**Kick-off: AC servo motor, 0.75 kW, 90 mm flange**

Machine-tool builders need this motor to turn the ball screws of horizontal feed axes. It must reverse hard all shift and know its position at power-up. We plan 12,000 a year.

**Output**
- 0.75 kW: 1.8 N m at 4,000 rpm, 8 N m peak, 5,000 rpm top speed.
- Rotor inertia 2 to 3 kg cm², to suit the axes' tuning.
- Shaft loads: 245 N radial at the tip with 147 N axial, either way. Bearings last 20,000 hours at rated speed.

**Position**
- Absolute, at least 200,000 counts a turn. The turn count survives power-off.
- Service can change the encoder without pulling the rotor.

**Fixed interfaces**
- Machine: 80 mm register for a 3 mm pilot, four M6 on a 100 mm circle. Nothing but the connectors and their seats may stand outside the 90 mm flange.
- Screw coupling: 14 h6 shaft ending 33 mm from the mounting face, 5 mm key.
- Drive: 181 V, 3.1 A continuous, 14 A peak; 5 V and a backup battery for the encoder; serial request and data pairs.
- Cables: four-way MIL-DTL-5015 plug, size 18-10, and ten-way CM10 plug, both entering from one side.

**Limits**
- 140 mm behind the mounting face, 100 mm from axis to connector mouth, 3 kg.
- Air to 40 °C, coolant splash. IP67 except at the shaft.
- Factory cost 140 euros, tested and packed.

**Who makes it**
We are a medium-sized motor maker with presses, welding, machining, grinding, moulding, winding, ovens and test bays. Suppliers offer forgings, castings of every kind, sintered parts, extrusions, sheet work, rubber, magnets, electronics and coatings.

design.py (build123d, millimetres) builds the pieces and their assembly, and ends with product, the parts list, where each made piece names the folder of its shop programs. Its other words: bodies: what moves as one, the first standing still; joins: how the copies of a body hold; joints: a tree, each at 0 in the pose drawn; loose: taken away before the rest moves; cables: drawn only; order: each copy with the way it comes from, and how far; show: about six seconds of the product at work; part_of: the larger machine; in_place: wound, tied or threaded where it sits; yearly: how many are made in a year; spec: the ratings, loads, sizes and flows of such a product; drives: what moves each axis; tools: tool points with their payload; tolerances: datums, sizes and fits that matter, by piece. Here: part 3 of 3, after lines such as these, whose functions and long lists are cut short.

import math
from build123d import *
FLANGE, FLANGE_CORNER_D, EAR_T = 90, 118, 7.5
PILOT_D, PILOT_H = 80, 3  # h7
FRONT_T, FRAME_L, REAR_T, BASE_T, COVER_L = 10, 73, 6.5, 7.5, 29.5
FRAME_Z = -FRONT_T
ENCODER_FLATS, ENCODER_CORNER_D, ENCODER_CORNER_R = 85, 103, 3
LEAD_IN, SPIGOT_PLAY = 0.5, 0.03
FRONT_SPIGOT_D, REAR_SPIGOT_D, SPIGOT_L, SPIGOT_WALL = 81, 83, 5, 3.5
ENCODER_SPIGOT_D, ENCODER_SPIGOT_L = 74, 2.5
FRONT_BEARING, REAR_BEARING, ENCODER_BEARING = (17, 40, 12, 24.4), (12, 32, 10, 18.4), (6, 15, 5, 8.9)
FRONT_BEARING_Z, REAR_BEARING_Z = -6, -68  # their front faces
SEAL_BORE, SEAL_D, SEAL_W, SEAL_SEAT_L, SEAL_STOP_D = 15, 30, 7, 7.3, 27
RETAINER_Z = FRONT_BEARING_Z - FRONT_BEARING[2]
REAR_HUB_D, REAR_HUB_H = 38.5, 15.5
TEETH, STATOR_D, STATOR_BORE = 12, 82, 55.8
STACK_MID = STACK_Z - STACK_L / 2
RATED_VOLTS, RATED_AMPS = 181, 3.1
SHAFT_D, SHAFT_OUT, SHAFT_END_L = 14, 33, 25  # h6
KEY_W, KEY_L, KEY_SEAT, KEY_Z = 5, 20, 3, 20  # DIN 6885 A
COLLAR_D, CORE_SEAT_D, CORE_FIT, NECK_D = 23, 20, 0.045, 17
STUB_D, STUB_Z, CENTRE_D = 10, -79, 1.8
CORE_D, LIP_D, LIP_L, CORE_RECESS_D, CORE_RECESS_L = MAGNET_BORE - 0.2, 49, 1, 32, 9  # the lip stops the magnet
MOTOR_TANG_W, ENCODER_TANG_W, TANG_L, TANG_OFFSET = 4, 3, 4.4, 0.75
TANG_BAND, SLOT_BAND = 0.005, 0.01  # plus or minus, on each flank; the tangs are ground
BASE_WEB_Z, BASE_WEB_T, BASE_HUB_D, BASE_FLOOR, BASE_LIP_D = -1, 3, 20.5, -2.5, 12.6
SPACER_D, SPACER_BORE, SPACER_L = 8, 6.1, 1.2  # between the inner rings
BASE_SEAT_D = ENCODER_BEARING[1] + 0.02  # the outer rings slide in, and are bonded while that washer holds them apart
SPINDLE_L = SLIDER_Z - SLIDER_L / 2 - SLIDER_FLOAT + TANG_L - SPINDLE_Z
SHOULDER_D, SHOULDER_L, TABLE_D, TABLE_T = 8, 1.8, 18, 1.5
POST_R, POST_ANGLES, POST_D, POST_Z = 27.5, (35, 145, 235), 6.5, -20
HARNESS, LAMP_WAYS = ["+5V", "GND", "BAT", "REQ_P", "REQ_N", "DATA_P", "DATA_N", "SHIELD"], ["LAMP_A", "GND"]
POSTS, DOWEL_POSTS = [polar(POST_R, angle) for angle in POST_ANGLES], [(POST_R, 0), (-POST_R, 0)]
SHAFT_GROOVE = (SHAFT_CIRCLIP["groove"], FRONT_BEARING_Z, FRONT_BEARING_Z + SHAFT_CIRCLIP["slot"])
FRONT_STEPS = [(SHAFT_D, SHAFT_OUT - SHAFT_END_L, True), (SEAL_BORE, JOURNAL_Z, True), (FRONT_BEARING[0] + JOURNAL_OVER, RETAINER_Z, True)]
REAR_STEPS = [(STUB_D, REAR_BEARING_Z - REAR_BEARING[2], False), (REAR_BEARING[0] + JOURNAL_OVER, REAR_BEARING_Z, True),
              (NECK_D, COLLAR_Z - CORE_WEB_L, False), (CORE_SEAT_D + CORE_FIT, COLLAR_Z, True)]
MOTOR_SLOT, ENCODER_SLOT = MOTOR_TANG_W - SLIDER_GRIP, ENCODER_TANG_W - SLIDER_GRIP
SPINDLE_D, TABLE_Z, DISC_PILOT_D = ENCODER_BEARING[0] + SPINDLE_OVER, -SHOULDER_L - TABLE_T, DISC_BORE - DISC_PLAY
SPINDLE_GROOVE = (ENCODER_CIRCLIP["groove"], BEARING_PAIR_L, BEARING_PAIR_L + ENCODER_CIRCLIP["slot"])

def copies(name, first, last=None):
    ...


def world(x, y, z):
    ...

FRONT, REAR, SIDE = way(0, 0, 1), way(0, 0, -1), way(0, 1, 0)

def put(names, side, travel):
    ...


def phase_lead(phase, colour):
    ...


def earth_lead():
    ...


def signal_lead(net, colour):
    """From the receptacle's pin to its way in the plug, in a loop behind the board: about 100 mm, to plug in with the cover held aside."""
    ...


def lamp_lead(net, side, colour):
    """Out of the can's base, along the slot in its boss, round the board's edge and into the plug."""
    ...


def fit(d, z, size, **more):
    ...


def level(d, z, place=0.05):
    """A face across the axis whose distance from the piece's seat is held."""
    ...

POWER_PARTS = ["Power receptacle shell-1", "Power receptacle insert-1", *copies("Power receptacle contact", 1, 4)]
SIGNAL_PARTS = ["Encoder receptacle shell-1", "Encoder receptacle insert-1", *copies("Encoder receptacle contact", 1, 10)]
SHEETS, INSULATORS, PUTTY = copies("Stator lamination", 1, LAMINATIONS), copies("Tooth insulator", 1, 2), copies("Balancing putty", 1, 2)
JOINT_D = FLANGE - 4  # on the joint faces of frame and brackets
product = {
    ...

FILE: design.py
    # All supplies come from the machine's servo drive, which holds the fuses and the stop circuit.
    #   Inverter, 181 V, 3.1 A rated and 14 A peak: power pins A, B, C; leads U, V, W of 0.75 mm2 and their plug to the connection board and its twelve coils
    #   Earth: power pin D; the green lead to the ring terminal on the frame. Bare joint faces, screw seats and threads bond the other housings to it
    #   5 V, 0.2 A, and the 3.6 V battery: encoder receptacle; the harness to the encoder board, with the request pair, the data pair and the shield
    #   On the 5 V alone: the optical reader, which drives the lamp with about 20 mA through the lamp's plug; and, at 3.3 V, line driver and thermistor
    #   3.3 V backed by the battery: the controller, and the two Hall latches that it strobes to count turns; their mean current is still to be worked out
    "cables": [
        phase_lead("U", "red"), phase_lead("V", "white"), phase_lead("W", "black"), earth_lead(),
        *(signal_lead(net, colour) for net, colour in zip(HARNESS, ("red", "black", "yellow", "blue", "white", "green", "orange", "grey"))),
        lamp_lead("LAMP_A", 1, "red"), lamp_lead("GND", -1, "black"),
    ],
    "order": [
        {"group": "stack", "steps": [{"put": SHEETS[:1]}, *(put(sheet, FRONT, 5) for sheet in SHEETS[1:])]},
        {"group": "connection board", "steps": [{"put": ["Connection board-1"]}, put("Phase socket-1", REAR, 8)]},
        # the wound stator is varnished with its board, the socket's mouth masked, and flash-tested at 1.5 kV
        {"group": "wound stator", "steps": [
            {"put": ["@stack"]}, put(INSULATORS[0], FRONT, 10), put(INSULATORS[1], REAR, 10), put(copies("Slot liner", 1, TEETH), FRONT, 50), put(copies("Terminal pin", 1, 2 * TEETH), REAR, 10),
            {"put": copies("Coil", 1, TEETH), "in_place": "wound"}, put(copies("Phase separator", 1, TEETH), FRONT, 55), put("@connection board", REAR, 10)]},
        # the rotor is balanced to G2.5 in two planes, with putty in the core's recesses, and then magnetised
        {"group": "rotor", "steps": [
            {"put": ["Shaft-1"]}, put("Rotor core-1", REAR, 70), put("Magnet-1", FRONT, 100), {"put": ["Magnet band-1"], "in_place": "wound"},
            {"put": PUTTY, "in_place": "poured"}, put(["Rear bearing inner ring-1", "Rear bearing outer ring-1"], REAR, 25)]},
        {"group": "front end", "steps": [
            {"put": ["Front bracket-1"]}, put(["Front bearing inner ring-1", "Front bearing outer ring-1"], REAR, 20), put("Bearing retainer-1", REAR, 10),
            put(copies("Bonded seal", 1, 3), FRONT, 10), put(copies("Retainer screw", 1, 3), FRONT, 25), put("Front O-ring-1", REAR, 10), put("@rotor", REAR, 60),
            put("Shaft circlip-1", FRONT, 45)]},
        {"group": "rear end", "steps": [
            {"put": ["Rear bracket-1"]}, put("Dowel-1", REAR, 25), put("Shim-1", FRONT, 20), put("Wave washer-1", FRONT, 20), put("Rear O-ring-1", FRONT, 10)]},
        {"group": "encoder board", "steps": [{"put": ["Encoder board-1"]}, put(["Harness socket-1", "Lamp socket-1", *copies("Hall latch", 1, 2)], REAR, 5)]},
        # each bearing is pressed on by its inner ring, so no force passes through the balls
        {"group": "spindle", "steps": [
            {"put": ["Encoder shaft-1"]}, put(["Encoder bearing inner ring-2", "Encoder bearing outer ring-2"], FRONT, 20), put("Bearing spacer-1", FRONT, 15),
            put("Encoder wave washer-1", FRONT, 15), put(["Encoder bearing inner ring-1", "Encoder bearing outer ring-1"], FRONT, 15), put("Encoder circlip-1", FRONT, 10),
            put("Turn magnet-1", REAR, 8)]},
        {"group": "encoder", "steps": [
            {"put": ["Encoder base-1"]}, put(copies("Board dowel", 1, 2), REAR, 10), put("Encoder lamp-1", REAR, 15), put("@spindle", REAR, 25),
            put("Encoder disc-1", REAR, 10), put("@encoder board", REAR, 10), put(copies("Board screw", 1, 3), REAR, 12), put("Lamp plug-1", REAR, 10),
            put("Encoder O-ring-1", FRONT, 8), put("Encoder O-ring-2", REAR, 25)]},

        # the spring washers come captive on their screws
        {"group": "cover", "steps": [
            {"put": ["Encoder cover-1"]}, put("Encoder receptacle gasket-1", SIDE, 10), put(SIGNAL_PARTS, SIDE, 15),
            put(copies("Encoder receptacle washer", 1, 4), SIDE, 20), put(copies("Encoder receptacle screw", 1, 4), SIDE, 20)]},
        # the power receptacle comes with its leads, their plug and the earth terminal, which all pass through the pad
        {"group": "power inlet", "steps": [
            {"put": ["Receptacle pad-1"]}, put("Power receptacle gasket-1", SIDE, 10), put(POWER_PARTS, SIDE, 20),
            put(copies("Power receptacle washer", 1, 4), SIDE, 30), put(copies("Power receptacle screw", 1, 4), SIDE, 30)]},
        # the frame is heated to 200 C, and takes the stack wet with epoxy
        {"put": ["Frame-1"]}, put("@wound stator", REAR, 75), put("Stator key screw-1", SIDE, 10),
        put("Pad gasket-1", SIDE, 10), put("Phase plug-1", SIDE, 20), put("Earth terminal-1", SIDE, 10), put("Earth washer-1", SIDE, 10), put("Earth screw-1", SIDE, 15),
        put("@power inlet", SIDE, 15), put(copies("Pad screw", 1, 4), SIDE, 50),
        put("@front end", FRONT, 85), put(copies("Bracket screw", 1, 4), FRONT, 20),
        put("@rear end", REAR, 25), put(copies("Bracket screw", 5, 8), REAR, 20),
        put("Oil seal-1", FRONT, 45), put("Key-1", SIDE, 10),
        # the encoder is lowered with 20 N while the motor's shaft is turned, until the tang drops into the slot's mouth; about 60 N seat the base, and only then are its screws driven.
        # Direct current then holds the rotor on phase U, and the encoder stores that angle
        put("Coupling slider-1", REAR, 15), put("@encoder", REAR, 20), put(copies("Spring washer", 1, 4), REAR, 20), put(copies("Base screw", 1, 4), REAR, 20),
        put("Harness plug-1", REAR, 10), put("@cover", REAR, 30), put(copies("Spring washer", 5, 8), REAR, 25), put(copies("Cover screw", 1, 4), REAR, 40),
        put("Shipping cap-1", FRONT, 30), put("Cap ring-1", FRONT, 50),
    ],
    "show": [{"move": {"cap off": 60}, "seconds": 1}, {"move": {"shaft": 90}, "seconds": 1}, {"move": {"shaft": -90}, "seconds": 1}, {"move": {"shaft": 1080}, "seconds": 3, "steady": True}],
    # The lengths from the front bearing to the coupling add up to 0.6 at worst, against the slider's 1.5 of float
    "tolerances": {
        "Front bracket": {"datums": [[FLANGE / 2 - 1, 0, 0], [PILOT_D / 2, 0, 1]], "features": [
            fit(PILOT_D, 1, "h7", position=0.04), fit(FRONT_BEARING[1], RETAINER_Z + 5, "H6", position=0.02, ra=0.8), fit(SEAL_D, 0, "H8", position=0.04),
            fit(FRONT_SPIGOT_D - SPIGOT_PLAY, FRAME_Z - 4, "h7", position=0.03), level(JOINT_D, FRAME_Z), level(FRONT_BEARING[1] - 2.5, FRONT_BEARING_Z)]},
        "Frame": {"general": "ISO 2768-mK", "datums": [[JOINT_D / 2, 0, 0], [FRONT_SPIGOT_D / 2, 0, -SPIGOT_L]], "features": [
            fit(STATOR_D, STACK_MID - FRAME_Z, "H6", position=0.03), fit(FRONT_SPIGOT_D, -SPIGOT_L, "H7"), fit(REAR_SPIGOT_D, SPIGOT_L - FRAME_L, "H7", position=0.03), level(JOINT_D, -FRAME_L)]},
        "Rear bracket": {"datums": [[JOINT_D / 2, 0, 0], [(REAR_SPIGOT_D - SPIGOT_PLAY) / 2, 0, 4]], "features": [
            fit(REAR_SPIGOT_D - SPIGOT_PLAY, 4, "h7"), fit(REAR_BEARING[1], REAR_HUB_H - 5, "H6", position=0.03, ra=0.8),
            fit(ENCODER_SPIGOT_D, 2.5 - REAR_T, "H7", position=0.03), level(ENCODER_FLATS - 3, -REAR_T)]},
        "Encoder base": {"datums": [[ENCODER_FLATS / 2 - 2, 0, 0], [(ENCODER_SPIGOT_D - SPIGOT_PLAY) / 2, 0, 1]], "features": [
            fit(ENCODER_SPIGOT_D - SPIGOT_PLAY, 1, "h7"), fit(ENCODER_SPIGOT_D - SPIGOT_PLAY, -BASE_T - 1, "h8"), fit(BASE_SEAT_D, BASE_FLOOR - 3, "H7", position=0.03),
            level(BASE_LIP_D + 1, BASE_FLOOR), level(2 * POST_R + POST_D - 2, POST_Z), *({"at": [x, y, POST_Z + 2], "position": 0.04} for x, y in DOWEL_POSTS)]},
        "Encoder cover": {"features": [fit(ENCODER_SPIGOT_D, -2.5, "H8")]},
        "Rotor core": {"features": [fit(CORE_SEAT_D, 0, "H6", ra=0.8), fit(CORE_D, 0, "h8", position=0.02)]},
        "Shaft": {"general": "ISO 2768-mK", "datums": [[(FRONT_BEARING[0] + COLLAR_D) / 4, 0, RETAINER_Z], [FRONT_STEPS[2][0] / 2, 0, RETAINER_Z + 5]], "features": [
            fit(SHAFT_D, KEY_Z, "h6", position=0.02, ra=0.8), fit(SEAL_BORE, 0, "h8", ra=0.4), fit(REAR_STEPS[3][0], STACK_MID, "h5", ra=0.4),
            fit(FRONT_STEPS[2][0], RETAINER_Z + 5, "js5", ra=0.4), fit(REAR_STEPS[1][0], REAR_BEARING_Z - 5, "js5", position=0.01, ra=0.4),
            level(SHAFT_GROOVE[0] + 0.4, SHAFT_GROOVE[2]), {"at": [0, 1 - STUB_D / 2, STUB_Z], "place": 0.05},
            *({"at": [0, TANG_OFFSET + side * MOTOR_TANG_W / 2, STUB_Z - 2], "place": TANG_BAND} for side in (1, -1))]},
        "Encoder shaft": {"datums": [[SHOULDER_D / 2 - 0.4, 0, 0], [SPINDLE_D / 2, 0, 3]], "features": [
            fit(SPINDLE_D, 3, "js5", ra=0.4), fit(DISC_PILOT_D, TABLE_Z - 0.5, "h8", position=0.02), level(TABLE_D - 4, TABLE_Z, 0.03),
            level(SPINDLE_GROOVE[0] + 0.15, SPINDLE_GROOVE[2]), level(2 - SPINDLE_D, SPINDLE_L - TANG_L),
            *({"at": [TANG_OFFSET + side * ENCODER_TANG_W / 2, 0, SPINDLE_L - 2], "place": TANG_BAND} for side in (1, -1))]},
        "Bearing spacer": {"datums": [[SPACER_D / 2 - 0.4, 0, 0]], "features": [level(SPACER_D - 0.8, SPACER_L, 0.03)]},
        "Coupling slider": {"features": [
            *({"at": [0, TANG_OFFSET + side * MOTOR_SLOT / 2, 2], "place": SLOT_BAND} for side in (1, -1)),
            *({"at": [TANG_OFFSET + side * ENCODER_SLOT / 2, 0, -2], "place": SLOT_BAND} for side in (1, -1))]},
    },
    "spec": {"grams": 2500, "volts": RATED_VOLTS, "watts": 750, "ip": 67, "rpm": 5000, "mates": [["Front bracket-1", "PCD 100"]],
             "loads": [{"on": "Shaft-1", "newtons": 245, "way": [0, 0, -1], "at": world(0, 0, SHAFT_OUT)}, {"on": "Shaft-1", "newtons": 147, "way": REAR},
                       {"joint": "shaft", "newton_metres": 8}]},
}
